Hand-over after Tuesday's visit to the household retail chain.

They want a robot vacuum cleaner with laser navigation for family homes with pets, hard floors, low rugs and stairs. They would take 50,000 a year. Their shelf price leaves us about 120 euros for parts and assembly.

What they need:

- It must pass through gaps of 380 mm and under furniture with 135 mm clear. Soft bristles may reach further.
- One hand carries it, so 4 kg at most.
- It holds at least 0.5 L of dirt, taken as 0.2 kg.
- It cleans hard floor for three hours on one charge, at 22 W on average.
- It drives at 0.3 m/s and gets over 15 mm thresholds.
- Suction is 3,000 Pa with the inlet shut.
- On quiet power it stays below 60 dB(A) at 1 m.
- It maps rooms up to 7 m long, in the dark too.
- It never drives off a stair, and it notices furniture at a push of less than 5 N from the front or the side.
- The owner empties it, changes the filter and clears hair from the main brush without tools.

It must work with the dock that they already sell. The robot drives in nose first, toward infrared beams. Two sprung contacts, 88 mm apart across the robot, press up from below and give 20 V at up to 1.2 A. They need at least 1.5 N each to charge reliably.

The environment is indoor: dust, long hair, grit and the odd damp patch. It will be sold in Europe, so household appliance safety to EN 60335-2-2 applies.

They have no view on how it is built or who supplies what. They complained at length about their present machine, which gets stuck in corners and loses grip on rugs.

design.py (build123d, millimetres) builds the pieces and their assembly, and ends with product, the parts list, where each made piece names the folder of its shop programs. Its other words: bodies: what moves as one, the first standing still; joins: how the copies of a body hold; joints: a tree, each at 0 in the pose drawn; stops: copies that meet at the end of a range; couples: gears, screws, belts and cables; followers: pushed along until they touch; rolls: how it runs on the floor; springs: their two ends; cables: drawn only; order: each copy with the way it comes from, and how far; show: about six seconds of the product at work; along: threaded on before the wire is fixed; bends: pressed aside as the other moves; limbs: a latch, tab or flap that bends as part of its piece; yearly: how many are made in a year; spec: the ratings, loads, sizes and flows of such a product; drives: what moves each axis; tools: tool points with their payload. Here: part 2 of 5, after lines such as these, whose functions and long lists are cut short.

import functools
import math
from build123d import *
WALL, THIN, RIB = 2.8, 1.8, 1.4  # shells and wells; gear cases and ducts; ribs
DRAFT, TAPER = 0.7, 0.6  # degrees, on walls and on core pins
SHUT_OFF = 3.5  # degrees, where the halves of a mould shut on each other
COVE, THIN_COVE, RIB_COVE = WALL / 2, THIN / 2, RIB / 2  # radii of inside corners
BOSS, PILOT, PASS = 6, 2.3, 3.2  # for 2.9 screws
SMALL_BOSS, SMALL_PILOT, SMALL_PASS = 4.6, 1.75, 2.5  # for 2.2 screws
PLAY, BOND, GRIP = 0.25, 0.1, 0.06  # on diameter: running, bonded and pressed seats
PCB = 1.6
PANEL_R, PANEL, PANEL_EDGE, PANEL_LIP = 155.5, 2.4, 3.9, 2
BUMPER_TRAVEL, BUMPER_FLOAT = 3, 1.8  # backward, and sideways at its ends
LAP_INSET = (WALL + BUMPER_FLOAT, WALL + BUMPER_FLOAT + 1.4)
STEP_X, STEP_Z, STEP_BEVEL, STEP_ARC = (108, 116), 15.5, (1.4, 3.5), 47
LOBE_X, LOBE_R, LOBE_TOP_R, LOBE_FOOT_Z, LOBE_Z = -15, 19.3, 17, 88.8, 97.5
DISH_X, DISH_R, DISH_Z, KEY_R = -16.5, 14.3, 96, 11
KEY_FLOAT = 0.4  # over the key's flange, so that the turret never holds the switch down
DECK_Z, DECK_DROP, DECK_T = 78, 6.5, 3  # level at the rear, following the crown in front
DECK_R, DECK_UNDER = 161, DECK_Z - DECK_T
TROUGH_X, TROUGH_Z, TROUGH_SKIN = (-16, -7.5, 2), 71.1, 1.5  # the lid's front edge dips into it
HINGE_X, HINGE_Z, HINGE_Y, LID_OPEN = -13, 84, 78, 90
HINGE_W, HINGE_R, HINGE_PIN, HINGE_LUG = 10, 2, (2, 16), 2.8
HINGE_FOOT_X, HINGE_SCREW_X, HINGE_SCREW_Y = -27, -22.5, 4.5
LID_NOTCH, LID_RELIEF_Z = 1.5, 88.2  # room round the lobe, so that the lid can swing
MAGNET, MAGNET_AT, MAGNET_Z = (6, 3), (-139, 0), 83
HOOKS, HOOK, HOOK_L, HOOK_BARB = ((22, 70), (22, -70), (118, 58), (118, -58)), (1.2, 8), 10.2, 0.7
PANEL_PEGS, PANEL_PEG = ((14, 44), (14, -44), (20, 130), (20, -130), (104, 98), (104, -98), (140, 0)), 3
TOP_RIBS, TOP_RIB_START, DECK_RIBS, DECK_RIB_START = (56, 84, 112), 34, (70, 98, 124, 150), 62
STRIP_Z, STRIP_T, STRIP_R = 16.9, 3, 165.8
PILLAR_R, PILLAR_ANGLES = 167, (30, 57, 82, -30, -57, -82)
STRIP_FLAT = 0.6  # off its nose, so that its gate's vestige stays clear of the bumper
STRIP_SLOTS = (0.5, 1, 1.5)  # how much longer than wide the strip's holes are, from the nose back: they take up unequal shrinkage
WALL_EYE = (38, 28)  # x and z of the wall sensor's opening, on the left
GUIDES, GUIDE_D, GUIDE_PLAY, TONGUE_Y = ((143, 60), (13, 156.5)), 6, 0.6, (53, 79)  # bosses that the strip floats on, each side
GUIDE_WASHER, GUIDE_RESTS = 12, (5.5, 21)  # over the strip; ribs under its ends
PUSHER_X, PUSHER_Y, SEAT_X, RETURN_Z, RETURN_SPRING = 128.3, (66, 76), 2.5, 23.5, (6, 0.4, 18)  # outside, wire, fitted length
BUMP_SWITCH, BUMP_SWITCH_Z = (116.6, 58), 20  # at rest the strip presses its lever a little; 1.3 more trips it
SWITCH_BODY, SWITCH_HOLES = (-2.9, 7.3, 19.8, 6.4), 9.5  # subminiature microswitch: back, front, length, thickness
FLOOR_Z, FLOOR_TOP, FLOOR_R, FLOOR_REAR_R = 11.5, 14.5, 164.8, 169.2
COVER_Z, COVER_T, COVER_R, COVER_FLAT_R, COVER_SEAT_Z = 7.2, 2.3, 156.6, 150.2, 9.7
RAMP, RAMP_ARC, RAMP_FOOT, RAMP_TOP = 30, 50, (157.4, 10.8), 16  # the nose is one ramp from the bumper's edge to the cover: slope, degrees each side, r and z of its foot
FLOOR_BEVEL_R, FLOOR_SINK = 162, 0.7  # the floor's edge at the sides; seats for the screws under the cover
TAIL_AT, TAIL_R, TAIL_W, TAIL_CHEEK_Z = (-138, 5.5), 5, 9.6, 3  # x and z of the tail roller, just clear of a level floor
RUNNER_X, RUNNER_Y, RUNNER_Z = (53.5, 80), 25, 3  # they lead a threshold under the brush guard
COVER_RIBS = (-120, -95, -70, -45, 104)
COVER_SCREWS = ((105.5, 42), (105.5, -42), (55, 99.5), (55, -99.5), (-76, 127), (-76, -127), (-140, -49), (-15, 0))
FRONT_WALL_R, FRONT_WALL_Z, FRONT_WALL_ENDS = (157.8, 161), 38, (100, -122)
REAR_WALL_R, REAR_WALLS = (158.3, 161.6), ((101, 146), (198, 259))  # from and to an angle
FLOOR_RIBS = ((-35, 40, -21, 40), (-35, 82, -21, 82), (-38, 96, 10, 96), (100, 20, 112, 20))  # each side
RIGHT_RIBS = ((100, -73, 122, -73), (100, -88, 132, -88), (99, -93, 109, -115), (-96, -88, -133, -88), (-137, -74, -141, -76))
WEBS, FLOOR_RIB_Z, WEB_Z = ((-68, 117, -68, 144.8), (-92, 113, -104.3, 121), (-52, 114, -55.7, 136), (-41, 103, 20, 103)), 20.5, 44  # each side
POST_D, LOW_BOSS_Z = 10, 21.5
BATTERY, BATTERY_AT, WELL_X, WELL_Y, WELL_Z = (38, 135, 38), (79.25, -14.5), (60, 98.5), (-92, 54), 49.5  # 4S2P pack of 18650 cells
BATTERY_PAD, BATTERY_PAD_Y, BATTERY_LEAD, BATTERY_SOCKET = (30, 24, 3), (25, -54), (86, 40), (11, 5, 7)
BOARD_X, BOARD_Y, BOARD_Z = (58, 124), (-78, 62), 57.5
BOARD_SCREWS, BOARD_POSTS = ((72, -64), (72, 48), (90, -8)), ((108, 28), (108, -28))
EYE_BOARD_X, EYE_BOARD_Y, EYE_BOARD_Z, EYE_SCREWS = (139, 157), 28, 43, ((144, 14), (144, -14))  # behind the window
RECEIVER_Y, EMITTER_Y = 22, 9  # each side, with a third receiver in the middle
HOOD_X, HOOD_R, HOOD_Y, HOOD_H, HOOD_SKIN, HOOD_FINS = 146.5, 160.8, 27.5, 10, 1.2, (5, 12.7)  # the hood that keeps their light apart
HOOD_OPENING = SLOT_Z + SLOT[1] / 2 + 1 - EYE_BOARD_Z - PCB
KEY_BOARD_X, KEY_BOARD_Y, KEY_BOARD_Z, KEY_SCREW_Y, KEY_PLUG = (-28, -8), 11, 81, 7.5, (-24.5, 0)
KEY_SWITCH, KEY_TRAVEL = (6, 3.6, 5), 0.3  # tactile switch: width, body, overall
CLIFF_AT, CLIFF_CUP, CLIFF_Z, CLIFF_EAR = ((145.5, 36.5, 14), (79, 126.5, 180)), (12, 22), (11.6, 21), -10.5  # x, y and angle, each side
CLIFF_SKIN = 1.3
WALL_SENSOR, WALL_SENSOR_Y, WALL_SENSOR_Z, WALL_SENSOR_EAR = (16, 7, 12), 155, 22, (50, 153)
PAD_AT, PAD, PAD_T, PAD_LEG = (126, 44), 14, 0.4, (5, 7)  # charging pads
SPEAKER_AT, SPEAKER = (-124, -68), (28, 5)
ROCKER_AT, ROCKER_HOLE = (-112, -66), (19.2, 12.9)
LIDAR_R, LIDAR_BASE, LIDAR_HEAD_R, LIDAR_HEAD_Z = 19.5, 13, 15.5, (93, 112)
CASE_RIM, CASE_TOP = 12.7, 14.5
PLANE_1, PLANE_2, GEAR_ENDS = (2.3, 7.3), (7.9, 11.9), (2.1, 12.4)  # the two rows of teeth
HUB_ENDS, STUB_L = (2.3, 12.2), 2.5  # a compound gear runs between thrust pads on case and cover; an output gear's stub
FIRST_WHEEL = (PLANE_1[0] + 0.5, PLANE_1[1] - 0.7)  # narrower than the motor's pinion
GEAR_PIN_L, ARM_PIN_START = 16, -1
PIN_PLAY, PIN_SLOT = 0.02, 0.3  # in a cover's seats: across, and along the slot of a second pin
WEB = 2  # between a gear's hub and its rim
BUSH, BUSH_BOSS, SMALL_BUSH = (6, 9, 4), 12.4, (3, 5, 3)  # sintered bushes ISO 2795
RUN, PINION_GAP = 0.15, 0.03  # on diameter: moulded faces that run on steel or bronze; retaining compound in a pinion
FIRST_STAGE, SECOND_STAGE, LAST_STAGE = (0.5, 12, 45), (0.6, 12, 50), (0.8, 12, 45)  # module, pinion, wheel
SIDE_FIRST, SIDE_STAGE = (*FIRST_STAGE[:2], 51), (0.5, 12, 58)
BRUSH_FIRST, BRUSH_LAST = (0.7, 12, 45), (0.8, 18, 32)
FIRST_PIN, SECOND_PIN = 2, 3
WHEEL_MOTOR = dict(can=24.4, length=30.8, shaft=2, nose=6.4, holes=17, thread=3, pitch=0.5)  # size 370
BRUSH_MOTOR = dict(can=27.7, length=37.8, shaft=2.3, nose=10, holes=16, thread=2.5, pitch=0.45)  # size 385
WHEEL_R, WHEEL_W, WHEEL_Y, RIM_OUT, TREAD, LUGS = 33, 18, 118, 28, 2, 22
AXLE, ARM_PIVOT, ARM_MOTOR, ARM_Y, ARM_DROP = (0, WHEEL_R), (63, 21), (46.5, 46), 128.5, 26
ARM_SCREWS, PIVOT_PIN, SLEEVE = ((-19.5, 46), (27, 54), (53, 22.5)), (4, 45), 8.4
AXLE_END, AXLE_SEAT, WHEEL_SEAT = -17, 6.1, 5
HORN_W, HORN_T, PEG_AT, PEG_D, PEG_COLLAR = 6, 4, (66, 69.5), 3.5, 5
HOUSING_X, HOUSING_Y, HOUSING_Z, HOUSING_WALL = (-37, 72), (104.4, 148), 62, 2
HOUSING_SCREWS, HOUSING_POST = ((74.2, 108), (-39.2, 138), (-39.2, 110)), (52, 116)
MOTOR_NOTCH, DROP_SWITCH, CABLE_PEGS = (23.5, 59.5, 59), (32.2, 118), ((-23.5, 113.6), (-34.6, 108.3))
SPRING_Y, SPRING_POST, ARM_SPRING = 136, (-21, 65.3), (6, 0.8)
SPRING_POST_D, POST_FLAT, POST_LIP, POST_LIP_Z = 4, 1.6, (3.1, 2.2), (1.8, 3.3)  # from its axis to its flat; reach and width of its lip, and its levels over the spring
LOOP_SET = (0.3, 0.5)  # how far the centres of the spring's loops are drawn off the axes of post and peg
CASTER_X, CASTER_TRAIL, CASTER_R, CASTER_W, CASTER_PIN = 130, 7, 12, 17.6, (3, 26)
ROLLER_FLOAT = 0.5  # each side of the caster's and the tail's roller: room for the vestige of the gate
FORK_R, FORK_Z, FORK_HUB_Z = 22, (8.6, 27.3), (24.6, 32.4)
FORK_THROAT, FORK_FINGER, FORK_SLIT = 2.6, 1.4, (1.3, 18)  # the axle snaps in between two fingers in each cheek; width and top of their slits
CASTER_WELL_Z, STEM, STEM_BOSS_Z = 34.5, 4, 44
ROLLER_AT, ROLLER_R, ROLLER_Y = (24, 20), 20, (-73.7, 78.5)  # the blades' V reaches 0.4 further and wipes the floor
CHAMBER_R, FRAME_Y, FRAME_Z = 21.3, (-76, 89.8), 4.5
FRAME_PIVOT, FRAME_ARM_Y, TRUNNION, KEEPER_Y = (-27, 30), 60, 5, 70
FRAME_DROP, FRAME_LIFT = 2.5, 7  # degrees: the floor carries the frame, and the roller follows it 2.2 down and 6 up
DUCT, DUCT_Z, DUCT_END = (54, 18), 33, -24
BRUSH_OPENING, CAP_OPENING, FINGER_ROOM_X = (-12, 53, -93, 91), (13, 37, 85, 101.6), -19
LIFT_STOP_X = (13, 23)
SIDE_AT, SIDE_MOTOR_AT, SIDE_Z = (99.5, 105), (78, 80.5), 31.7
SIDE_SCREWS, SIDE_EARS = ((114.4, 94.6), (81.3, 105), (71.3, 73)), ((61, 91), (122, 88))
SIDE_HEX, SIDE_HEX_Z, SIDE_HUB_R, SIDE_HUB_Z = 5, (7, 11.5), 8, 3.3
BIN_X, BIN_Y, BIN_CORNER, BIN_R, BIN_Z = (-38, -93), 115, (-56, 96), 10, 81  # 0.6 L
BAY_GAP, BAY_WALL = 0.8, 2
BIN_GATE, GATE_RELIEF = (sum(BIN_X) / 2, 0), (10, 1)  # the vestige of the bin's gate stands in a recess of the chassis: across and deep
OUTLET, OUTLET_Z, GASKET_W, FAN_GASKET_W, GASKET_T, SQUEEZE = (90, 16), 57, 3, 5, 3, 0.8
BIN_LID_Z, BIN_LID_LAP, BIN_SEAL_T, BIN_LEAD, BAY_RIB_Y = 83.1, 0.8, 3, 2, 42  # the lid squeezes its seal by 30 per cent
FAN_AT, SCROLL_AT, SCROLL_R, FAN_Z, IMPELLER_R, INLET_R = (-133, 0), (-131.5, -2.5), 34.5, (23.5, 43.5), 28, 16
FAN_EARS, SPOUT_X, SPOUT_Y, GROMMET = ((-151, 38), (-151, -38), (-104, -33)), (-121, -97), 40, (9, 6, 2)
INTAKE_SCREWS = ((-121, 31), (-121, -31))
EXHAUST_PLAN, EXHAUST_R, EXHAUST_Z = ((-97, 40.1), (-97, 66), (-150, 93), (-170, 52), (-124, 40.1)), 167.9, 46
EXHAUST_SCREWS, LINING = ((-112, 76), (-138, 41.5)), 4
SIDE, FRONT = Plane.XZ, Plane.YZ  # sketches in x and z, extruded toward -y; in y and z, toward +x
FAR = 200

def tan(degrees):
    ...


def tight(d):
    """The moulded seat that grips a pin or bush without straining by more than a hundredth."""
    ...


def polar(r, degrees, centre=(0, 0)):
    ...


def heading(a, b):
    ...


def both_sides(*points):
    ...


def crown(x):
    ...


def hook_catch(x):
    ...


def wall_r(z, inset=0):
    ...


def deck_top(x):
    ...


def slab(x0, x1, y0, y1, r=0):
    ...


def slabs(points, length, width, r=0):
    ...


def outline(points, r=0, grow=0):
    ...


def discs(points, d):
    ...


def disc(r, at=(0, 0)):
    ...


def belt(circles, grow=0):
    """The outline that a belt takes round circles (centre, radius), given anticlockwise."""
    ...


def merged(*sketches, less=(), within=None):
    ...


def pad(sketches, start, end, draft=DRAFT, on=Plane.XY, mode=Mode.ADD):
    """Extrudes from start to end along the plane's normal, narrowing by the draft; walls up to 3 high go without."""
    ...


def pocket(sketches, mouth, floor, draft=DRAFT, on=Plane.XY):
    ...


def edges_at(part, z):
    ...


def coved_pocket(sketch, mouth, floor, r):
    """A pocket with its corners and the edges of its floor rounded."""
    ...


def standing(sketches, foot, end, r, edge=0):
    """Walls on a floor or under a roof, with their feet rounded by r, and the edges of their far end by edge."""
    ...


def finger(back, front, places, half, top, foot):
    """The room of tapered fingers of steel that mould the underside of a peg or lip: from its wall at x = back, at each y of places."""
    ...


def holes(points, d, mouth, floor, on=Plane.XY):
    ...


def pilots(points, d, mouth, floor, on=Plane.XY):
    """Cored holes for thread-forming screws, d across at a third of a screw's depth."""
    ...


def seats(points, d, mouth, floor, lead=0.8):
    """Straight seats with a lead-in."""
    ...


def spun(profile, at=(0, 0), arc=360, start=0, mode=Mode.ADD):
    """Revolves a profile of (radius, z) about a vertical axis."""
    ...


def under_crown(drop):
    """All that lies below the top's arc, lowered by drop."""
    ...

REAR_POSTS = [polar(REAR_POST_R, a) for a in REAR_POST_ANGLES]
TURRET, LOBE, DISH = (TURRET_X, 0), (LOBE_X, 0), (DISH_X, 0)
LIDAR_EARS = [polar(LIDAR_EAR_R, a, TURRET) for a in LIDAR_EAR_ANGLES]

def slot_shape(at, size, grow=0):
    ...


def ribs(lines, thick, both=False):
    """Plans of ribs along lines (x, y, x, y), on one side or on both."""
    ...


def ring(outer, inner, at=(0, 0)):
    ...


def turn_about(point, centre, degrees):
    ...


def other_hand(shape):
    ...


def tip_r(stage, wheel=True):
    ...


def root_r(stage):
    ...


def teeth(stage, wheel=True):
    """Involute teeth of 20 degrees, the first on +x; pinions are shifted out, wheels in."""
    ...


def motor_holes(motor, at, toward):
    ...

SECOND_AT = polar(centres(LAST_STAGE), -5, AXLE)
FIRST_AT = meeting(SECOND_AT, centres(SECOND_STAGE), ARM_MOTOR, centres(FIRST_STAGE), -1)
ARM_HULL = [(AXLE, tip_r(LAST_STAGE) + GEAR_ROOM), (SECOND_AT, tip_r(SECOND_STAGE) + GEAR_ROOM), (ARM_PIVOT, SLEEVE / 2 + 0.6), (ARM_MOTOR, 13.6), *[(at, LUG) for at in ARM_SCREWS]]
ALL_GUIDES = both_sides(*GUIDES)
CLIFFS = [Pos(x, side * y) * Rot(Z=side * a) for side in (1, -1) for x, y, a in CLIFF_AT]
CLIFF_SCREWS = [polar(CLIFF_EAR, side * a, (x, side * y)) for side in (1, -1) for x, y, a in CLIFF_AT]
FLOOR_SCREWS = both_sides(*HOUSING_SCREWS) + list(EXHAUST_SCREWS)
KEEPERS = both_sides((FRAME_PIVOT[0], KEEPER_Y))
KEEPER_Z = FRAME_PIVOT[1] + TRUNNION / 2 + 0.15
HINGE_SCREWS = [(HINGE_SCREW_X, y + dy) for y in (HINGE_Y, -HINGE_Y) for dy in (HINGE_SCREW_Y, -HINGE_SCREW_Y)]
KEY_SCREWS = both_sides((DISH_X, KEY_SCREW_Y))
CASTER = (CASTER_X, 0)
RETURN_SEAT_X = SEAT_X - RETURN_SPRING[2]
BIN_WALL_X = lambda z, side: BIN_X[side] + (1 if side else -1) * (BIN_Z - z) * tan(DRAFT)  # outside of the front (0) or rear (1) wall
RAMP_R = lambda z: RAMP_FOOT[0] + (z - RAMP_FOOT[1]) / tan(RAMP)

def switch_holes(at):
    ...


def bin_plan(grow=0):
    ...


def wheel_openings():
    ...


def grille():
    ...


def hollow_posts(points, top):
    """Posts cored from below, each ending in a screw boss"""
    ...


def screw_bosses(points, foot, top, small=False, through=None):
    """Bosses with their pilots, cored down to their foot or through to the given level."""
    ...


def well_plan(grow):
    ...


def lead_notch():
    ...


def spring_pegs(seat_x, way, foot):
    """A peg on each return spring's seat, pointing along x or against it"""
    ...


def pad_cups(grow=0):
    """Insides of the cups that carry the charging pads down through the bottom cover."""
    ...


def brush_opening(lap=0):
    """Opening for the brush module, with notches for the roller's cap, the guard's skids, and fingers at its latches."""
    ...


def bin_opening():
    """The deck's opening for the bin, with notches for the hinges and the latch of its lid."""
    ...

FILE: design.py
def make_chassis():
    rear = slab(-FAR, -8, -FAR, FAR)
    well_top, caster_top = WELL_Z + 2, CASTER_WELL_Z + WALL
    side_y, edge, inside, lip = GUIDES[1][1], FLOOR_TOP - 0.3, COVER_R - 2, FRONT_WALL_R[1] + 1.2
    with BuildPart() as part:
        pad(disc(COVER_R), FLOOR_Z, FLOOR_TOP)
        spun([(inside, FLOOR_Z), (FLOOR_BEVEL_R, FLOOR_Z), (FLOOR_R, edge), (FLOOR_R, FLOOR_TOP), (inside, FLOOR_TOP)], arc=360 - 2 * RAMP_ARC, start=RAMP_ARC)
        # The nose ramp laps over the cover's rim; its lip rises behind the bumper's edge, notched for the strip's screws
        nose = [(COVER_R + PLAY, FLOOR_Z), (COVER_R + PLAY, RAMP_FOOT[1]), RAMP_FOOT, (RAMP_R(STEP_Z), STEP_Z), (RAMP_R(STEP_Z), RAMP_TOP), (lip, RAMP_TOP), (lip, FLOOR_TOP)]
        spun([(inside, FLOOR_Z), *nose, (inside, FLOOR_TOP)], arc=2 * RAMP_ARC, start=-RAMP_ARC)
        for start, floor in ((lip - 1, FLOOR_TOP), (RAMP_R(edge), FLOOR_Z)):
            pocket([Rot(Z=side * (PILLAR_ANGLES[0] + 0.5)) * slab(start, FAR, -6, 6) for side in (1, -1)], RAMP_TOP, floor, 0)
        pad(merged(disc(FLOOR_REAR_R), within=rear), FLOOR_Z, FLOOR_TOP)
        pad(merged(ring(FLOOR_REAR_R - 0.6, FLOOR_REAR_R - 2.6), within=rear), FLOOR_TOP, FLOOR_TOP + 3)
        # Bay for the bin, notched for the bellows and the intake duct
        standing(bin_plan(BAY_GAP + BAY_WALL + (DECK_UNDER - FLOOR_TOP) * tan(DRAFT)), FLOOR_TOP, DECK_UNDER, COVE)
        coved_pocket(bin_plan(BAY_GAP), DECK_UNDER, FLOOR_TOP, COVE)
        pocket(discs([BIN_GATE], GATE_RELIEF[0]), FLOOR_TOP, FLOOR_TOP - GATE_RELIEF[1], 45)
        pocket(outline(EXHAUST_PLAN, grow=0.25), FLOOR_TOP + 3, FLOOR_TOP)  # the exhaust duct stands flat, from the bay out through the floor's lip
        pocket(slab(BIN_X[0] - 3, BIN_X[0] + 6, -DUCT[0] / 2 - 5, DUCT[0] / 2 + 5), DECK_UNDER, DUCT_Z - DUCT[1] / 2 - 5)
        pocket(slab(BIN_X[1] - 6, BIN_X[1] + 3, -OUTLET[0] / 2 - GASKET_W - 2, OUTLET[0] / 2 + GASKET_W + 2), DECK_UNDER, OUTLET_Z - OUTLET[1] / 2 - GASKET_W - 1.5)
        # Two ribs take the thrust of the bin's gasket
        pad([slab(BIN_WALL_X(FLOOR_TOP, 0) + 0.05, BIN_X[0] + 2, y - 1.7, y + 1.7) for y in (BAY_RIB_Y, -BAY_RIB_Y)], FLOOR_TOP, DECK_UNDER)
        # Front wall behind the bumper, low behind the window
        band = ring(FRONT_WALL_R[1], FRONT_WALL_R[0])
        standing(merged(band, within=slab(0, FAR, 1.5 - TONGUE_Y[0], TONGUE_Y[0] - 1.5)), FLOOR_TOP, FRONT_WALL_Z, THIN_COVE)
        with BuildPart():
            standing([merged(band, within=slab(0, FAR, math.copysign(TONGUE_Y[1] + 1.5, end), end)) for end in FRONT_WALL_ENDS], FLOOR_TOP, DECK_UNDER, THIN_COVE)
            add(under_crown(DECK_DROP + DECK_T + 0.1), mode=Mode.INTERSECT)
        # Rear walls that carry the deck's rim, webs and floor ribs
        band = ring(REAR_WALL_R[1], REAR_WALL_R[0])
        standing([merged(band, within=outline([(0, 0), polar(FAR, a), polar(FAR, b)])) for a, b in REAR_WALLS], FLOOR_TOP, DECK_UNDER, COVE)
        standing(ribs(WEBS[:-1], RIB + 0.8, both=True), FLOOR_TOP, WEB_Z, RIB_COVE)
        pad(ribs(WEBS[-1:], RIB + 0.8, both=True), FLOOR_TOP, WEB_Z)  # between a wheel's housing and the brush's opening
        standing(ribs(FLOOR_RIBS, RIB + 0.3, both=True) + ribs(RIGHT_RIBS, RIB + 0.3), FLOOR_TOP, FLOOR_RIB_Z, RIB_COVE)
        # Wells for the battery and the caster, open below
        standing(well_plan(WALL), FLOOR_TOP, well_top, COVE, WALL)
        coved_pocket(well_plan(0.5), FLOOR_Z, WELL_Z, COVE)
        stops = [slab(x - RIB / 2 - 0.4, x + RIB / 2 + 0.4, WELL_Y[0] - 1.2, BATTERY_AT[1] - BATTERY[1] / 2 - 0.1) for x in (WELL_X[0] + 7, BATTERY_AT[0] - 2)]
        pad(stops, WELL_Z, FLOOR_TOP + 2)
        pocket(lead_notch(), well_top, BATTERY_LEAD[1] - 5, SHUT_OFF)
        screw_bosses(BOARD_SCREWS, well_top, BOARD_Z, through=well_top - 1)
        standing(disc(FORK_R + 1.3 + WALL, CASTER), FLOOR_TOP, caster_top, COVE, WALL)
        coved_pocket(disc(FORK_R + 1.3, CASTER), FLOOR_Z, CASTER_WELL_Z, COVE)
        pad(disc(STEM + 0.5, CASTER), CASTER_WELL_Z, FORK_HUB_Z[1] + 0.8)
        pad(disc(STEM + 0.5, CASTER), caster_top, STEM_BOSS_Z)
        seats([CASTER], STEM + 0.15, FORK_HUB_Z[1] + 0.8, STEM_BOSS_Z)
        screw_bosses(EYE_SCREWS, caster_top, EYE_BOARD_Z, small=True, through=caster_top - 1)
        # Openings for wheels, brushes, cliff sensors and sound
        cliff_holes = [place * slabs([(0, 0)], CLIFF_CUP[0] + 0.3, CLIFF_CUP[1] + 0.3, 2)[0] for place in CLIFFS]
        pocket([*wheel_openings(), brush_opening(), disc(BUSH_BOSS / 2 + 0.15, SIDE_AT), *cliff_holes], FLOOR_TOP + COVE, FLOOR_Z, 0)
        holes([SIDE_AT], 2 * SIDE_HUB_R + 2, FLOOR_Z, FLOOR_Z + 0.8)
        holes([SPEAKER_AT], SPEAKER[0] - 4, FLOOR_TOP, FLOOR_Z)
        holes(FLOOR_SCREWS, PASS, FLOOR_TOP, FLOOR_Z)
        holes(FLOOR_SCREWS, BOSS, FLOOR_Z, FLOOR_Z + FLOOR_SINK)
        pad(ring(SPEAKER[0] / 2 + 1.6, SPEAKER[0] / 2 + BOND / 2, SPEAKER_AT), FLOOR_TOP, FLOOR_TOP + 3)
        # Cups with slots for the charging pads' barbed legs
        pad(pad_cups(2), FLOOR_Z, COVER_Z)
        pocket(pad_cups(), FLOOR_TOP, COVER_Z + COVER_T)
        pocket(slabs([(x, y + side * (PAD - PAD_T) / 2) for x, y in both_sides(PAD_AT) for side in (1, -1)], PAD_LEG[0] + 0.2, 1.2), COVER_Z, COVER_Z + COVER_T)
        # Lugs that shut the arms' pivot pins in
        lugs = both_sides((ARM_PIVOT[0] - 0.5, HOUSING_Y[1] + 1.2), (ARM_PIVOT[0] - 0.5, HOUSING_Y[1] - PIVOT_PIN[1] - 1.1))
        pad(slabs(lugs, 5, 1.6), FLOOR_TOP, ARM_PIVOT[1] + 3)
        # Posts and bosses
        hollow_posts(REAR_POSTS, DECK_UNDER)
        hollow_posts(BOARD_POSTS, BOARD_Z)
        screw_bosses(COVER_SCREWS, FLOOR_TOP, LOW_BOSS_Z, through=FLOOR_Z)
        screw_bosses(SIDE_EARS, FLOOR_TOP, SIDE_Z - THIN)
        screw_bosses(FAN_EARS, FLOOR_TOP, FAN_Z[0] - GROMMET[2], through=FLOOR_Z)
        screw_bosses(KEEPERS, FLOOR_TOP, KEEPER_Z)
        screw_bosses(CLIFF_SCREWS, FLOOR_TOP, CLIFF_Z[1], small=True, through=FLOOR_Z)
        screw_bosses(both_sides(*switch_holes(BUMP_SWITCH)), FLOOR_TOP, BUMP_SWITCH_Z, small=True, through=FLOOR_Z)
        screw_bosses([WALL_SENSOR_EAR], FLOOR_TOP, WALL_SENSOR_Z, small=True, through=FLOOR_Z)
        pad(slabs([(WALL_EYE[0] - 4, WALL_SENSOR_Y)], 1.6, WALL_SENSOR[1]), FLOOR_TOP, WALL_SENSOR_Z)
        pad(slab(SPOUT_X[0], SPOUT_X[1] - 1.5, SPOUT_Y - THIN, SPOUT_Y), FLOOR_TOP, FAN_Z[0] - 1)
        # Saddles for the brush frame's trunnions
        (px, pz), seat = FRAME_PIVOT, TRUNNION / 2 + 0.1
        pad(slabs(both_sides((px, FRAME_ARM_Y + 2.9)), 11, 2.8), FLOOR_TOP, KEEPER_Z)
        notch = merged(disc(seat, (px, pz + 0.1)), outline([(px - seat, pz + 0.1), (px + seat, pz + 0.1), (px + seat + 0.3, KEEPER_Z + 1), (px - seat - 0.3, KEEPER_Z + 1)]))
        for side in (1, -1):
            pocket(notch, side * FRAME_ARM_Y, side * (FRAME_ARM_Y + 5), 0, SIDE)
        # Guides for the bumper strip, and seats for its springs
        pad([discs(ALL_GUIDES, GUIDE_D + 3), *slabs(both_sides(*[(x, side_y) for x in GUIDE_RESTS]), 2, 10)], FLOOR_TOP, STRIP_Z - 0.1)
        pad(discs(ALL_GUIDES, GUIDE_D), STRIP_Z - 0.1, STRIP_Z + STRIP_T + 0.15)
        pilots(ALL_GUIDES, PILOT, STRIP_Z + STRIP_T + 0.15, FLOOR_Z)
        pad(slabs(both_sides((RETURN_SEAT_X - 1.1, side_y)), 2.4, 8), FLOOR_TOP, RETURN_Z + 4)
        spring_pegs(RETURN_SEAT_X, 1, FLOOR_Z)
    return part.part


def make_bottom_cover():
    top, (tail_x, _), cheek = COVER_Z + COVER_T, TAIL_AT, TAIL_W / 2 + ROLLER_FLOAT
    with BuildPart() as part:
        rim = COVER_Z + (COVER_R - COVER_FLAT_R) * tan(RAMP)
        spun([(0, COVER_Z), (COVER_FLAT_R, COVER_Z), (COVER_R, rim), (COVER_R, FLOOR_Z), (COVER_R - 3, FLOOR_Z), (COVER_FLAT_R - 0.4, top), (0, top)])
        # Ribs, sunk seats for its screws, and openings as in the floor above it
        grid = [slab(x - RIB / 2, x + RIB / 2, -FAR, FAR) for x in COVER_RIBS] + [slab(-FAR, FINGER_ROOM_X - 2, y - RIB / 2, y + RIB / 2) for y in (-90, -30, 30, 90)]
        pad(merged(*grid, less=[disc(SPEAKER[0] / 2, SPEAKER_AT), disc(SIDE_HUB_R + 4, SIDE_AT), *[disc(5, at) for at in EXHAUST_SCREWS]], within=disc(COVER_FLAT_R - 2)), top, FLOOR_Z)
        pad(discs(COVER_SCREWS, BOSS + 3.4), top, FLOOR_Z)
        holes(COVER_SCREWS, BOSS + 0.4, COVER_Z, COVER_SEAT_Z)
        holes(COVER_SCREWS, PASS, COVER_SEAT_Z, FLOOR_Z)
        eyes = [place * slabs([(-0.5, 0)], CLIFF_CUP[0] - 4, CLIFF_CUP[1] - 4, 2)[0] for place in CLIFFS]
        wheels = [merged(opening, Pos(0, side * 6) * merged(opening, within=slab(WHEEL_R + 2, FAR, side * (ARM_Y + 5), side * FAR))) for opening, side in zip(wheel_openings(), (1, -1))]
        pocket([*wheels, brush_opening(3), disc(FORK_R + 1.3, CASTER), disc(SIDE_HUB_R + 1.5, SIDE_AT), *eyes, *pad_cups(2.3)], COVER_Z, FLOOR_Z, 0)
        holes(grille(), 3.4, COVER_Z, FLOOR_Z)
        with BuildPart():
            tail, nose = RUNNER_X
            pad(outline([(tail, COVER_Z), (tail + 1, RUNNER_Z), (tail + 4, RUNNER_Z), (nose, COVER_Z)]), -FAR, FAR, 0, SIDE)
            pad(slabs(both_sides((tail, RUNNER_Y)), 80, 2.6), COVER_Z, RUNNER_Z, mode=Mode.INTERSECT)
        # Ramped cheeks for the tail roller's pin
        pocket(slabs([(tail_x, 0)], 2 * TAIL_R + 2, 2 * cheek), COVER_Z, top)
        with BuildPart():
            pad(outline([(tail_x - 9, COVER_Z), (tail_x - 2, TAIL_CHEEK_Z), (tail_x + 2, TAIL_CHEEK_Z), (tail_x + 11, COVER_Z)]), -FAR, FAR, 0, SIDE)
            pad([slab(tail_x - 12, tail_x + 12, side * cheek, side * HINGE_PIN[1] / 2) for side in (1, -1)], COVER_Z, TAIL_CHEEK_Z, mode=Mode.INTERSECT)
        holes([TAIL_AT], tight(HINGE_PIN[0]), -HINGE_PIN[1], HINGE_PIN[1], SIDE)
    return part.part


def make_tail_roller():
    """It takes the robot's weight when a start, a full bin or the dock's contacts rock it back."""
    half, bore = TAIL_W / 2, (HINGE_PIN[0] + PLAY) / 2
    with BuildPart() as part:
        with BuildSketch(SIDE):
            with BuildLine():
                tread = ThreePointArc((TAIL_R - 0.6, -half), (TAIL_R, 0), (TAIL_R - 0.6, half))
                Polyline(tread @ 1, (bore + 0.05, half), (bore, 0), (bore + 0.05, -half), tread @ 0)
            make_face()
        revolve(axis=Axis.Z)
    return part.part


def trough(skin):
    """The two channels into which the lid's front edge dips, grown by skin."""
    back, knee, front = TROUGH_X
    floor, rise = TROUGH_Z - skin, (front - knee) / (DECK_Z - TROUGH_Z)
    top = DECK_Z - skin
    with BuildPart() as part:
        pad(outline([(back - 5, floor), (knee + skin / 3, floor), (knee + skin / 3 + (top - floor) * rise, top), (back - 5, top)]), -FAR, FAR, 0, SIDE)
        ends = (LOBE_R + LID_NOTCH - 0.4 - skin, PANEL_R + 0.8 + skin)
        pad([slab(back - skin, front + 5, side * ends[0], side * ends[1]) for side in (1, -1)], DECK_Z, floor - 1, mode=Mode.INTERSECT)
    return part.part


def deck_ribs():
    """Rings and spokes on the deck's front half, between those of the panel"""
    inner, outer = DECK_RIBS[0], DECK_RIBS[-1]
    spokes = [(*polar(inner, a), *polar(outer, a)) for a in (8, 35, 57)]
    with BuildPart() as part:
        pad(merged(*[ring(r + RIB / 2, r - RIB / 2) for r in DECK_RIBS], *ribs(spokes, RIB, both=True), within=slab(DECK_RIB_START, FAR, -FAR, FAR)), 60, DECK_Z + 2, 0)
        add(under_crown(DECK_DROP - 1.8), mode=Mode.INTERSECT)
        add(under_crown(DECK_DROP + 0.5), mode=Mode.SUBTRACT)
    return part.part


def make_deck():
    thick, wide = HOOK
    board_top = BOARD_Z + PCB
    with BuildPart() as space:
        pad(disc(DECK_R + 1), 0, DECK_UNDER, 0)
        add(under_crown(DECK_DROP + DECK_T), mode=Mode.INTERSECT)
    with BuildPart() as rests:
        for x, y in PANEL_PEGS:
            pad(discs([(x, y)], BOSS), deck_top(x) - 1, crown(x))
        add(under_crown(PANEL), mode=Mode.INTERSECT)
    with BuildPart() as part:
        pad(merged(disc(DECK_R), within=slabs([(0, 0)], 2 * FAR, 2 * wall_r(DECK_Z, LAP_INSET[1] + 0.4))[0]), 50, DECK_Z, 0)
        add(under_crown(DECK_DROP), mode=Mode.INTERSECT)
        add(space.part, mode=Mode.SUBTRACT)
        add(trough(TROUGH_SKIN))
        add(trough(0), mode=Mode.SUBTRACT)
        add(deck_ribs())
        # Openings for bin, lidar, power switch, the key board's plug and the panel's hooks
        hook_slots = [slab(x - 0.05, x + thick + HOOK_BARB + 0.2, y - wide / 2 - 0.3, y + wide / 2 + 0.3) for x, y in HOOKS]
        pocket([bin_opening(), disc(LIDAR_HEAD_R + 1, TURRET), *slabs([ROCKER_AT], *ROCKER_HOLE), *slabs([KEY_PLUG], 7, 9, 1), *hook_slots], DECK_Z, 60, 0)
        holes(REAR_POSTS + list(INTAKE_SCREWS) + both_sides(HOUSING_POST), PASS, DECK_Z, DECK_UNDER - 1)
        holes(LIDAR_EARS, 2.8, DECK_Z, DECK_UNDER)
        # Ledges for the hooks; ribs in the troughs that stop the open lid
        for x, y in HOOKS:
            pad(slab(x - 2.1, x - 0.05, y - wide / 2, y + wide / 2), deck_top(x) - DECK_T + 0.5, hook_catch(x) + 0.05)
        stop = HINGE_X + crown(0) - PANEL - HINGE_Z - 0.03
        pad([slab(TROUGH_X[0] - 1, stop, y + dy - 1, y + dy + 1) for y in (HINGE_Y, -HINGE_Y) for dy in (3, -3)], TROUGH_Z, DECK_Z)
        # Apron that closes the bay's notch above the bellows
        pad(slab(BIN_X[0] + BAY_GAP, BIN_X[0] + BAY_GAP + 2, -DUCT[0] / 2 - 4.2, DUCT[0] / 2 + 4.2), DECK_UNDER, DUCT_Z + DUCT[1] / 2 + 5)
        # Posts that end the brush frame's lift
        (x, z), (x0, x1) = turn_about(ROLLER_AT, FRAME_PIVOT, FRAME_LIFT), LIFT_STOP_X
        pad([slab(x0, x1, y - 1.2, y + 1.2) for y in (FRAME_ARM_Y, -FRAME_ARM_Y)], DECK_UNDER, z + math.sqrt((CHAMBER_R + THIN) ** 2 - (x - x1 + 0.3) ** 2))
        # Cups that clamp the main board on its posts
        mouth = deck_top(BOARD_POSTS[0][0])
        pad(discs(BOARD_POSTS, BOSS + 3.8), mouth - 1.2, board_top)
        pocket(discs(BOARD_POSTS, BOSS + 0.6), mouth + 1, board_top + THIN)
        holes(BOARD_POSTS, PASS, board_top, board_top + THIN)
        # Sockets for the panel's pegs; bosses for hinges and key board; seat of the magnet
        add(rests.part)
        for x, y in PANEL_PEGS:
            holes([(x, y)], PANEL_PEG + 0.15, crown(x), crown(x) - PANEL - 5.5)
        pad(discs(HINGE_SCREWS, SMALL_BOSS), DECK_UNDER, DECK_UNDER - 3)
        pilots(HINGE_SCREWS, SMALL_PILOT, DECK_Z, DECK_UNDER - 3)
        screw_bosses(KEY_SCREWS, DECK_Z, KEY_BOARD_Z, small=True, through=DECK_UNDER)
        pad(discs([MAGNET_AT], MAGNET[0] + 3), DECK_Z, MAGNET_Z)
        holes([MAGNET_AT], MAGNET[0] + BOND, MAGNET_Z, MAGNET_Z - MAGNET[1])
        holes([MAGNET_AT], MAGNET[0] - 2, MAGNET_Z, DECK_Z)
    return part.part


def make_hinge_block():
    half, foot = HINGE_W / 2, DECK_Z + 2
    screws = both_sides((HINGE_SCREW_X, HINGE_SCREW_Y))
    with BuildPart() as part:
        pad(slab(HINGE_X - HINGE_R, HINGE_X + HINGE_R, -half, half), DECK_Z, HINGE_Z + HINGE_R)
        pad(merged(disc(HINGE_R, (HINGE_X, HINGE_Z)), slab(HINGE_X - 5, HINGE_X + 5, DECK_Z, HINGE_Z)), -HINGE_W, HINGE_W, 0, SIDE, Mode.INTERSECT)
        pad([slab(HINGE_FOOT_X, TROUGH_X[0] - 1, -half - 3, half + 3, 2), slab(TROUGH_X[0] - 2, HINGE_X - 1, 0.5 - half, half - 0.5)], DECK_Z, foot)
        # A gusset takes the pull of a lid that is pushed past its stop
        with BuildPart():
            pad(outline([(HINGE_X - 1, foot - 1), (HINGE_X - 1, HINGE_Z + 1), (HINGE_FOOT_X + 1, foot), (HINGE_FOOT_X + 1, foot - 1)]), -2, 2, 0, SIDE)
            pad(slabs([(0, 0)], FAR, 2.4), DECK_Z, HINGE_Z + 2, mode=Mode.INTERSECT)
        pocket(slabs([(HINGE_X, 0)], 1.6, HINGE_W - 3), DECK_Z, DECK_Z + 3)
        holes(screws, SMALL_PASS, DECK_Z, foot)
        holes([(HINGE_X, HINGE_Z)], HINGE_PIN[0] + RUN, -HINGE_W, HINGE_W, SIDE)
    return part.part


def make_start_key():
    """z = 0 on the switch's plunger."""
    foot = KEY_BOARD_Z + PCB + KEY_SWITCH[2]
    flange, top = DISH_Z - 1.6 - KEY_FLOAT - foot, DISH_Z - foot
    with BuildPart() as part:
        spun([(0, top - 0.3), (KEY_R - 0.6, top), (KEY_R, top - 0.4), (KEY_R, flange), (KEY_R + 1.2, flange), (KEY_R + 1.2, flange - 1.2), (KEY_R - 1.5, flange - 1.2), (KEY_R - 1.5, top - 2), (0, top - 2)])
        # Cross-shaped stem
        pad(merged(*slabs([(0, 0)], 5, 1.3), *slabs([(0, 0)], 1.3, 5)), top - 1.9, 0)
    return part.part


def strip_slots(width):
    """Slots along the strip at the bumper's pillars; across them the slender strip bends to the bumper's wall."""
    return [Rot(Z=angle - 90) * slot_shape((0, PILLAR_R), (width + longer, width)) for angle, longer in zip(PILLAR_ANGLES, 2 * STRIP_SLOTS)]


def make_bumper_strip():
    """The bumper slides back on the front guides, and swings about them when it is hit from the side."""
    top, r = STRIP_Z + STRIP_T, GUIDE_D / 2
    outer, (front_x, front_y), (side_x, side_y) = wall_r(top, WALL + 0.1), *GUIDES
    reach = BUMPER_TRAVEL + GUIDE_PLAY
    with BuildPart() as part:
        tongues = [slab(PUSHER_X, FAR, s * TONGUE_Y[0], s * TONGUE_Y[1]) for s in (1, -1)]
        tongues += [slab(SEAT_X, side_x + 12, s * (side_y - 5.5), s * (side_y + r + BUMPER_FLOAT + 2.5)) for s in (1, -1)] + [slab(9, side_x + 12, s * side_y, s * FAR) for s in (1, -1)]
        pad(merged(merged(ring(outer + 1, STRIP_R), within=slab(9, FAR, -FAR, FAR)), *strip_slots(SMALL_BOSS + 0.8), *tongues, within=disc(outer)), STRIP_Z, top)
        pocket(slab(outer - STRIP_FLAT, FAR, -FAR, FAR), STRIP_Z, top)
        pocket(strip_slots(SMALL_PASS), STRIP_Z, top)
        # The front slots guide by their inner flanks alone; the side guides stand in notches and only stop it forward
        slots = [slab(front_x - r, front_x + r + reach, s * (front_y - r - GUIDE_PLAY / 2), s * (front_y + r + 1), 1.5) for s in (1, -1)]
        notches = [slab(side_x - r, side_x + r + reach, s * (side_y - 10), s * (side_y + r + BUMPER_FLOAT), 1.5) for s in (1, -1)]
        pocket(slots + notches, STRIP_Z, top)
        # Pushers for the switches, and seats with pegs for the springs
        pad([slab(PUSHER_X, PUSHER_X + 2, s * PUSHER_Y[0], s * PUSHER_Y[1]) for s in (1, -1)], top, BUMP_SWITCH_Z + SWITCH_BODY[3])
        pad(slabs(both_sides((SEAT_X + 1.1, side_y)), 2.2, 8), top, RETURN_Z + 4)
        spring_pegs(SEAT_X, -1, STRIP_Z)
    return part.part


def make_cliff_cover():
    (deep, wide), (low, top) = CLIFF_CUP, CLIFF_Z
    with BuildPart() as part:
        pad(slabs([(0, 0)], deep, wide, 2), top, low)
        pad(merged(*slabs([(0, 0)], deep, wide, 2), belt([((CLIFF_EAR, 0), 2.8), ((-2, 0), 4)])), top, top + CLIFF_SKIN)
        pocket(slabs([(0, 0)], deep - 2 * CLIFF_SKIN, wide - 2 * CLIFF_SKIN, 0.8), top + CLIFF_SKIN, low + CLIFF_SKIN)
        holes([(CLIFF_EAR, 0)], SMALL_PASS, top, top + CLIFF_SKIN)
    return part.part

def pad_leg():
    """Outline of a charging pad's leg across x, from the face of the pad up: barbs behind the floor of its cup, then a solder tag."""
    (wide, high), barb = PAD_LEG, PAD_T + COVER_T + 0.05
    half = [(wide / 2, 2 * PAD_T), (wide / 2, barb), (wide / 2 + 0.45, barb), (wide / 2 + 0.45, barb + 0.4), (wide / 2 - 0.8, high)]
    return half + [(-x, z) for x, z in half[::-1]]


def make_charging_pad():
    """z = 0 at the face that the dock touches."""
    bend, half = 2 * PAD_T, PAD / 2
    with BuildPart() as part:
        pad(merged(slab(-half, half, 0, 10, bend), less=[slab(PAD_T - half, half - PAD_T, PAD_T, 12, PAD_T)], within=slab(-FAR, FAR, 0, bend)), -PAD_LEG[0] / 2, PAD_LEG[0] / 2, 0, FRONT)
        pad(slabs([(0, 0)], PAD + 2, PAD - 2 * bend - 1, 1.5), 0, PAD_T)
        for side in (1, -1):
            pad(outline(pad_leg()), side * half, side * (half - PAD_T), 0, SIDE)
    return part.part


def make_battery_pad():
    with BuildPart() as part:
        pad(slabs([(0, 0)], *BATTERY_PAD[:2], 3), 0, BATTERY_PAD[2])
    return part.part


def bare_board(plan, screws, d):
    with BuildPart() as part:
        pad(plan, 0, PCB)
        holes(screws, d, 0, PCB)
    return part.part


def make_main_board():
    return bare_board(slab(*BOARD_X, *BOARD_Y, 3), BOARD_SCREWS + BOARD_POSTS, PASS)


def make_eye_board():
    return bare_board(slab(*EYE_BOARD_X, -EYE_BOARD_Y, EYE_BOARD_Y, 3), EYE_SCREWS, 2.4)


def eye_openings():
    spans = [(-1, 1), *[(s * (EMITTER_Y - 2), s * (EMITTER_Y + 2)) for s in (1, -1)], *[(s * (RECEIVER_Y - 0.5), s * (HOOD_Y + 1)) for s in (1, -1)]]
    return [slab(EYE_BOARD_X[1] - 3, HOOD_R + 1, min(y) - 0.15, max(y) + 0.15) for y in spans]


def make_eye_hood():
    """z = 0 on the eye board. Each emitter and receiver has a cell of its own: the middle receiver looks through a slit, the others to their sides."""
    plan = lambda inset: merged(disc(HOOD_R - inset), within=slab(HOOD_X + inset, FAR, inset - HOOD_Y, HOOD_Y - inset))
    with BuildPart() as part:
        pad(plan(0), 0, HOOD_H + HOOD_SKIN)
        fillet(edges_at(part, HOOD_H + HOOD_SKIN), 1.5 * HOOD_SKIN)
        pad([belt([(at, SMALL_BOSS / 2 + 0.3), ((HOOD_X, at[1]), SMALL_BOSS / 2 + 0.8)]) for at in EYE_SCREWS], 0, 2)
        coved_pocket(merged(plan(HOOD_SKIN), less=slabs(both_sides(*[(HOOD_X, y) for y in HOOD_FINS]), FAR, HOOD_SKIN)), 0, HOOD_H, HOOD_SKIN / 2)
        pocket(eye_openings(), 0, HOOD_OPENING, SHUT_OFF)
        holes(EYE_SCREWS, SMALL_PASS, 0, 2)
    return part.part


def make_key_board():
    return bare_board(slab(*KEY_BOARD_X, -KEY_BOARD_Y, KEY_BOARD_Y, 3), KEY_SCREWS, 2.4)


# ================================================================ gearboxes; z runs from the motor's face into the case
def convex(circles, grow=0):
    """A belt round circles in any order, each taken wherever it stands out."""
    reach = lambda circle, a: circle[1] + circle[0][0] * math.cos(math.radians(a)) + circle[0][1] * math.sin(math.radians(a))
    outermost = [max(circles, key=lambda circle: reach(circle, a)) for a in range(360)]
    return belt([circle for circle, before in zip(outermost, outermost[-1:] + outermost) if circle != before], grow)


def gear_case(hull, screws, pins, motor, motor_at, start=0):
    """Floor, wall, screw bosses, pin seats and motor seat of a case; pins are (place, diameter), the last next to the motor.
    A pin that starts at 0 is shut in by the motor or the frame; one that starts lower has a blind boss."""
    pad(convex(hull), 0, CASE_RIM)
    coved_pocket(merged(convex(hull, -THIN), less=[discs(screws, SMALL_BOSS - 0.3)]), CASE_RIM, THIN, THIN_COVE)
    pilots(screws, SMALL_PILOT, CASE_RIM, THIN + 1)
    for at, d in pins:
        pad(discs([at], d + 3), THIN, HUB_ENDS[0] - 0.1)
        if start:
            pad(discs([at], 2 * d - 0.05), 0, start - 1)
        seats([at], tight(d), HUB_ENDS[0] - 0.1, start, 0.3)
    holes([motor_at], motor["nose"] + BOND, 0, THIN)
    holes(motor_holes(motor, motor_at, pins[-1][0]), motor["thread"] + 0.3, 0, THIN)


def gear_cover(hull, screws, pins, start=0):
    """Plate with blind seats for the pins, which also locate it: the first is round, a second is a slot that points to it."""
    mouth, floor, lead = HUB_ENDS[1] + 0.3, start + GEAR_PIN_L + 0.05, 0.8
    pad(convex(hull, -0.15), CASE_RIM, CASE_TOP)
    holes(screws, SMALL_PASS, CASE_RIM, CASE_TOP)
    for at, d in pins:
        pad(discs([at], d + 3), CASE_TOP, start + GEAR_PIN_L + 1)
        pad(discs([at], d + 3), CASE_RIM, mouth)
    (datum, d), *others = pins
    seats([datum], d + PIN_PLAY, mouth, floor, lead)
    for at, d in others:
        slot = lambda grow: Pos(*at) * Rot(Z=heading(datum, at)) * slot_shape((0, 0), (d + PIN_SLOT, d + PIN_PLAY), grow)
        pocket(slot(lead * tan(20)), mouth, mouth + lead, 20)
        pocket(slot(0), mouth, floor, 0)


def bush_seat(at, mouth, way, blind=False):
    """Boss with a shoulder for a bush that goes in from mouth, along way."""
    shoulder = mouth + way * (BUSH[2] - 0.2)
    end = shoulder + way * (1.5 if blind else 1.2)
    pad(discs([at], BUSH_BOSS), *((end, mouth) if blind else (mouth, end)))
    seats([at], tight(BUSH[1]), mouth, shoulder, 1)
    if not blind:
        holes([at], BUSH[0] + 0.6, shoulder, end)


def stub_seat(at, mouth, way):
    """Blind boss for the small bush in which an output gear's stub runs."""
    floor = mouth + way * SMALL_BUSH[2]
    pad(discs([at], SMALL_BUSH[1] + 3.4), mouth + way * THIN, floor + way * 1.2)
    seats([at], tight(SMALL_BUSH[1]), mouth + way * 0.1, floor, 0.4)


ARM_PINS = [(SECOND_AT, SECOND_PIN), (FIRST_AT, FIRST_PIN)]
ARM_ENDS = (HOUSING_Y[0] + HOUSING_WALL + 0.3 - ARM_Y, HOUSING_Y[1] - HOUSING_WALL - 0.3 - ARM_Y)
COVER_BUSH = CASE_TOP - 1.5 - BUSH[2]
PEG_LIP = (SPRING_Y - ARM_Y + 1.5, SPRING_Y - ARM_Y + 3)


def peg_notch(side=1):
    return slab(PEG_AT[0] + 1, PEG_AT[0] + HORN_W, side * PEG_AT[1] - 1.45, side * PEG_AT[1] + 1.45)


@functools.cache
def make_right_arm():
    x, z = PEG_AT
    with BuildPart() as part:
        gear_case(ARM_HULL, ARM_SCREWS, ARM_PINS, WHEEL_MOTOR, ARM_MOTOR, ARM_PIN_START)
        bush_seat(AXLE, THIN, -1)
        # Sleeve that bears on the pivot pin at its far end; the cover is the other bearing
        pad(discs([ARM_PIVOT], SLEEVE), 0, ARM_ENDS[0])
        pad(discs([ARM_PIVOT], SLEEVE), THIN, CASE_RIM)
        land = ARM_ENDS[0] + 2.8
        holes([ARM_PIVOT], PIVOT_PIN[0] + 0.15, ARM_ENDS[0], land)
        pocket(discs([ARM_PIVOT], PIVOT_PIN[0] + 0.2 + 2 * (CASE_RIM - land) * tan(TAPER)), CASE_RIM, land, TAPER)
        # Horn with the spring's peg, which a collar stiffens up to the loop
        horn = merged(disc(HORN_W / 2, PEG_AT), outline([(x - HORN_W / 2, z), (x - HORN_W / 2, z - 10), ARM_MOTOR, ARM_PIVOT, (x + HORN_W / 2 - 1, z - 25), (x + HORN_W / 2, z)]), less=[convex(ARM_HULL, -1)])
        pad(horn, 0, HORN_T)
        pad(discs([PEG_AT], PEG_D), HORN_T, PEG_LIP[1])
        pad(discs([PEG_AT], PEG_COLLAR), HORN_T, SPRING_Y - ARM_Y - 1)
        # A lip keeps the spring's hook on; it is moulded through a notch in the horn
        pad(slab(x, x + HORN_W / 2, z - 0.8, z + 0.8), *PEG_LIP)
        pocket(peg_notch(), 0, PEG_LIP[0], SHUT_OFF)
    return part.part


def make_left_arm():
    return other_hand(make_right_arm())


@functools.cache
def make_right_arm_cover():
    with BuildPart() as part:
        gear_cover(ARM_HULL, ARM_SCREWS, ARM_PINS, ARM_PIN_START)
        bush_seat(AXLE, COVER_BUSH + 0.2, 1, blind=True)
        pad(discs([ARM_PIVOT], SLEEVE), CASE_TOP, ARM_ENDS[1])
        seats([ARM_PIVOT], PIVOT_PIN[0] + 0.15, ARM_ENDS[1], CASE_RIM, 1.6)
    return part.part


def make_left_arm_cover():
    return other_hand(make_right_arm_cover())


def toothed_disc(stage, z0, z1, hub_r):
    """A wheel's teeth on a web, dished on both sides."""
    pad(teeth(stage), z0, z1, 0)
    dish, depth = ring(root_r(stage) - 2, hub_r), (z1 - z0 - WEB) / 2
    pocket(dish, z0, z0 + depth)
    pocket(dish, z1, z1 - depth)


def compound_gear(wheel, pinion, pin, wheel_first):
    """A wheel and a pinion in one, with the wheel in the first or the second row."""
    low, high = HUB_ENDS
    z0, z1 = FIRST_WHEEL if wheel_first else PLANE_2
    with BuildPart() as part:
        toothed_disc(wheel, z0, z1, tip_r(pinion, False) + 0.3)
        pad(teeth(pinion, False), *((z1, high) if wheel_first else (low, z0)), 0)
        pad(discs([(0, 0)], pin + 2.6), *((z0, low) if wheel_first else (z1, high)))
        # The hub is cored round its bearing
        if pinion[0] * pinion[1] > 12:
            pocket(ring(pinion[0] * pinion[1] / 2 - 2.4, pin / 2 + 1.3), high, z0 + 2)
        holes([(0, 0)], pin + RUN, low, high)
    return part.part


def make_first_gear():
    return compound_gear(FIRST_STAGE, SECOND_STAGE, FIRST_PIN, True)


def make_second_gear():
    return compound_gear(SECOND_STAGE, LAST_STAGE, SECOND_PIN, False)


def make_brush_idler():
    return compound_gear(BRUSH_FIRST, BRUSH_LAST, SECOND_PIN, True)


def make_side_idler():
    return compound_gear(SIDE_FIRST, SIDE_STAGE, FIRST_PIN, True)


def make_axle_gear():
    hub = AXLE_SEAT / 2 + 2.2
    with BuildPart() as part:
        toothed_disc(LAST_STAGE, *PLANE_1, hub)
        pad(disc(hub), PLANE_1[1], COVER_BUSH - 0.2)
        holes([(0, 0)], AXLE_SEAT - 0.08, PLANE_1[0], COVER_BUSH)
    return part.part


def pinion(stage, motor):
    with BuildPart() as part:
        pad(teeth(stage, False), *PLANE_1, 0)
        holes([(0, 0)], motor["shaft"] + PINION_GAP, *PLANE_1)
    return part.part


def make_motor_pinion():
    return pinion(FIRST_STAGE, WHEEL_MOTOR)


def make_brush_pinion():
    return pinion(BRUSH_FIRST, BRUSH_MOTOR)


HUB_FACE, KNURL_END = -4.8, -10.3
TAPER_END = WHEEL_SEAT / 2 - (KNURL_END - AXLE_END - 0.8) * tan(TAPER)
AXLE_PROFILE = [(0, AXLE_END), (TAPER_END - 0.4, AXLE_END), (TAPER_END, AXLE_END + 0.8), (WHEEL_SEAT / 2, KNURL_END), (WHEEL_SEAT / 2, HUB_FACE), (BUSH[0] / 2 - 0.015, HUB_FACE + 0.9), (BUSH[0] / 2 - 0.015, PLANE_1[0]),
                (AXLE_SEAT / 2, PLANE_1[0] + 0.3), (AXLE_SEAT / 2, COVER_BUSH - 0.5), (BUSH[0] / 2 - 0.015, COVER_BUSH - 0.2), (BUSH[0] / 2 - 0.015, CASE_RIM - 0.5), (BUSH[0] / 2 - 0.4, CASE_RIM - 0.1), (0, CASE_RIM - 0.1)]


def make_axle():
    """Knurled at the gear's seat and at the wheel's, which ends in a taper."""
    # Here and on the stem and pins, knurls are drawn at the blank's size; their crests stand 0.2 over it
    with BuildPart() as part:
        spun(AXLE_PROFILE)
    return part.part


@functools.cache
def make_wheel():
    """z = 0 in the middle of the tread; the open side faces the arm."""
    half, lean, hub_top = WHEEL_W / 2, WHEEL_W / 2 * tan(1), ARM_Y + HUB_FACE - WHEEL_Y
    back, guard, spoke_top = 2 - half, BUSH_BOSS / 2 + 0.6, hub_top - 2
    inner, outer = guard + 1.6, RIM_OUT - 2
    spokes = lambda start, end, half_thick: [Rot(Z=60 * k) * slab(start, end, -half_thick, half_thick) for k in range(6)]
    with BuildPart() as part:
        # Dish, with a rib round its rim that keys the tyre, and a labyrinth round the arm's boss
        rim = [(RIM_OUT - lean, -half), (RIM_OUT, -1), (RIM_OUT + 1.2, -1), (RIM_OUT + 1.2, 1), (RIM_OUT, 1), (RIM_OUT - lean, half), (outer + 0.1, half), (outer, spoke_top)]
        spun([(0, -half), *rim, (inner, spoke_top), (inner - 0.1, half), (guard + 0.1, half), (guard - 0.1, back), (0, back)])
        # Six cells with round corners leave the spokes, which run on to the hub
        coved_pocket(merged(ring(outer, inner), less=spokes(guard, RIM_OUT, 0.7)), spoke_top, back, 1)
        pad(disc(WHEEL_SEAT / 2 + 2.3), back, hub_top)
        pad(spokes(WHEEL_SEAT / 2 + 1.5, guard + 0.8, 0.8), back, spoke_top)
        seats([(0, 0)], tight(WHEEL_SEAT), hub_top, ARM_Y + KNURL_END - WHEEL_Y)
        pocket(disc(tight(WHEEL_SEAT) / 2), ARM_Y + KNURL_END - WHEEL_Y, ARM_Y + AXLE_END - WHEEL_Y - 0.3, TAPER)
    return part.part


def make_tyre():
    step = 360 / LUGS
    tread = outline([polar(r, step * (k + at)) for k in range(LUGS) for r, at in ((WHEEL_R - TREAD, -0.36), (WHEEL_R, -0.26), (WHEEL_R, 0.26), (WHEEL_R - TREAD, 0.36))])
    with BuildPart() as part:
        pad(Rot(Z=step / 4) * tread, 0, WHEEL_W / 2)
        pad(Rot(Z=-step / 4) * tread, 0, -WHEEL_W / 2)
        holes([(0, 0)], 2 * RIM_OUT - 2, -WHEEL_W / 2, WHEEL_W / 2)
        add(make_wheel(), mode=Mode.SUBTRACT)
    return part.part


HORN_STOP_X = ARM_PIVOT[0] + (PEG_AT[0] - HORN_W / 2 - ARM_PIVOT[0]) / math.cos(math.radians(ARM_DROP)) - (HOUSING_Z - ARM_PIVOT[1]) * tan(ARM_DROP)


def hump(grow):
    """The arch over the wheel, with its edges rounded."""
    with BuildPart() as part:
        pad(disc(WHEEL_R + 1.3 + grow, AXLE), -HOUSING_Y[1], -HOUSING_Y[0], 0, SIDE)
        pad(slab(-WHEEL_R, WHEEL_R, WHEEL_Y - WHEEL_W / 2 - 1.5 - grow, WHEEL_Y + WHEEL_W / 2 + 1 + grow), HOUSING_Z - THIN - 1 + grow, DECK_Z, mode=Mode.INTERSECT)
        fillet(part.edges().filter_by(GeomType.LINE, reverse=True), THIN_COVE + grow)
    return part.part


def hook_finger():
    """Under the lip of the spring's hook."""
    (x, z), (reach, wide) = SPRING_POST, POST_LIP
    return finger(x - POST_FLAT, x - reach - 0.2, [SPRING_Y], wide / 2 + 0.05, z + POST_LIP_Z[0], HOUSING_Z - THIN - 1)


def motor_notch():
    return slab(*MOTOR_NOTCH[:2], HOUSING_Y[0] - 2, HOUSING_Y[0] + 5)


@functools.cache
def make_left_wheel_housing():
    (x0, x1), (y0, y1), roof = HOUSING_X, HOUSING_Y, HOUSING_Z - THIN
    (post_x, post_z), (lip_reach, lip_w), (lip_low, lip_top) = SPRING_POST, POST_LIP, POST_LIP_Z
    with BuildPart() as part:
        pad(slab(x0, x1, y0, y1, 3), FLOOR_TOP, HOUSING_Z)
        add(hump(THIN))
        pad(discs(HOUSING_SCREWS, BOSS), FLOOR_TOP, FLOOR_TOP + 9)
        coved_pocket(slab(x0 + HOUSING_WALL, x1 - HOUSING_WALL, y0 + HOUSING_WALL, y1 - HOUSING_WALL), FLOOR_TOP, roof, THIN_COVE)
        add(hump(0), mode=Mode.SUBTRACT)
        pilots(HOUSING_SCREWS, PILOT, FLOOR_TOP, FLOOR_TOP + 7.8)
        pocket(motor_notch(), FLOOR_TOP, MOTOR_NOTCH[2])
        holes([ARM_PIVOT], tight(PIVOT_PIN[0]), -y1 - 1, 1 - y0, SIDE)
        # The horn's slot ends the drop; a rib under the roof carries the robot on the arm
        pocket(slab(HORN_STOP_X - 0.05, x1 - HOUSING_WALL - 0.6, ARM_Y - 0.5, SPRING_Y + 3.8), HOUSING_Z, roof - THIN_COVE)
        standing(slab(-4.5, -2.3, ARM_Y + 1.5, ARM_Y + CASE_TOP), roof, AXLE[1] + ARM_HULL[0][1] - 0.1, THIN_COVE)
        # Round post for the spring's loop, with a lip that is moulded through a window between two ribs
        standing(ribs([(x0 + 1.8, y, -3.5, y) for y in (SPRING_Y - 3, SPRING_Y + 3)], RIB + 0.2), roof, roof - 4.5, RIB_COVE)
        pad(discs([(post_x, SPRING_Y)], SPRING_POST_D), HOUSING_Z, post_z + lip_top)
        pad(slab(post_x - lip_reach, post_x, SPRING_Y - lip_w / 2, SPRING_Y + lip_w / 2), post_z + lip_low, post_z + lip_top)
        add(hook_finger(), mode=Mode.SUBTRACT)
        # Bosses for the drop switch and the deck; pegs that guide the rear cables
        pad(discs(switch_holes(DROP_SWITCH), SMALL_BOSS), roof, HOUSING_Z - 7.5)
        holes(switch_holes(DROP_SWITCH), SMALL_PILOT, HOUSING_Z, HOUSING_Z - 7.5)
        screw_bosses([HOUSING_POST], HOUSING_Z, DECK_UNDER)
        pad(discs(CABLE_PEGS, 2.4), HOUSING_Z, HOUSING_Z + 7)
    return part.part


def make_right_wheel_housing():
    return other_hand(make_left_wheel_housing())


def coil(outside, wire, length):
    with BuildPart() as part:
        pad(ring(outside / 2, outside / 2 - wire), 0, length, 0)
    return part.part


# The arm's spring ends in the middle of its loops' wire, behind the post and beyond the peg
LOOP_R = (ARM_SPRING[0] - ARM_SPRING[1]) / 2
SPRING_START = polar(LOOP_R - LOOP_SET[0], heading(PEG_AT, SPRING_POST), SPRING_POST)
SPRING_END = polar(LOOP_R - LOOP_SET[1], heading(SPRING_POST, PEG_AT), PEG_AT)


def make_arm_spring():
    return coil(*ARM_SPRING, math.dist(SPRING_START, SPRING_END))


def make_return_spring():
    return coil(*RETURN_SPRING)


# ================================================================ caster; the origin is on the floor under its stem
CASTER_AXLE = (-CASTER_TRAIL, CASTER_R)
CLIP_Z, CLIP_GROOVE = STEM_BOSS_Z + 0.2, (3.2, 0.65)
STEM_PROFILE = [(0, FORK_HUB_Z[0] + 0.4), (STEM / 2 - 0.3, FORK_HUB_Z[0] + 0.4), (STEM / 2, FORK_HUB_Z[0] + 1), (STEM / 2, CLIP_Z + 1.9), (STEM / 2 - 0.4, CLIP_Z + 2.3), (0, CLIP_Z + 2.3)]


def make_caster_fork():
    (low, top), (x, z), (slit, slit_top) = FORK_Z, CASTER_AXLE, FORK_SLIT
    cheek, r, throat = CASTER_W / 2 + ROLLER_FLOAT, CASTER_PIN[0] / 2 + 0.02, FORK_THROAT / 2
    with BuildPart() as part:
        pad(disc(FORK_R), low, top)
        ends = [slab(-FAR, FAR, side * (CASTER_PIN[1] / 2 + 0.2), side * (CASTER_PIN[1] / 2 + 1.4)) for side in (1, -1)]  # ribs that shut the axle in
        for cell in merged(disc(FORK_R - THIN), less=slabs(both_sides((0, cheek + 1.1)), FAR, 2.2) + ends).faces():
            coved_pocket(cell, low, top - THIN, min(THIN_COVE, cell.bounding_box().size.Y / 4))
        pad(disc(STEM + 0.3), top - THIN, FORK_HUB_Z[0])
        pad(disc(STEM + 0.3), top, FORK_HUB_Z[1])
        seats([(0, 0)], STEM - 0.08, *FORK_HUB_Z[::-1])
        # The roller pulls out with its axle, to be cleared of hair
        mouth = outline([(x - throat, z), (x - throat, z - 1.2), (x - r - 0.3, low), (x + r + 0.3, low), (x + throat, z - 1.2), (x + throat, z)])
        pocket(merged(disc(r, CASTER_AXLE), mouth), -cheek - 2.6, cheek + 2.6, 0, SIDE)
        pocket(slabs([(x + side * (r + FORK_FINGER + slit / 2), 0) for side in (1, -1)], slit, 2 * cheek + 5.4), low, slit_top)
    return part.part
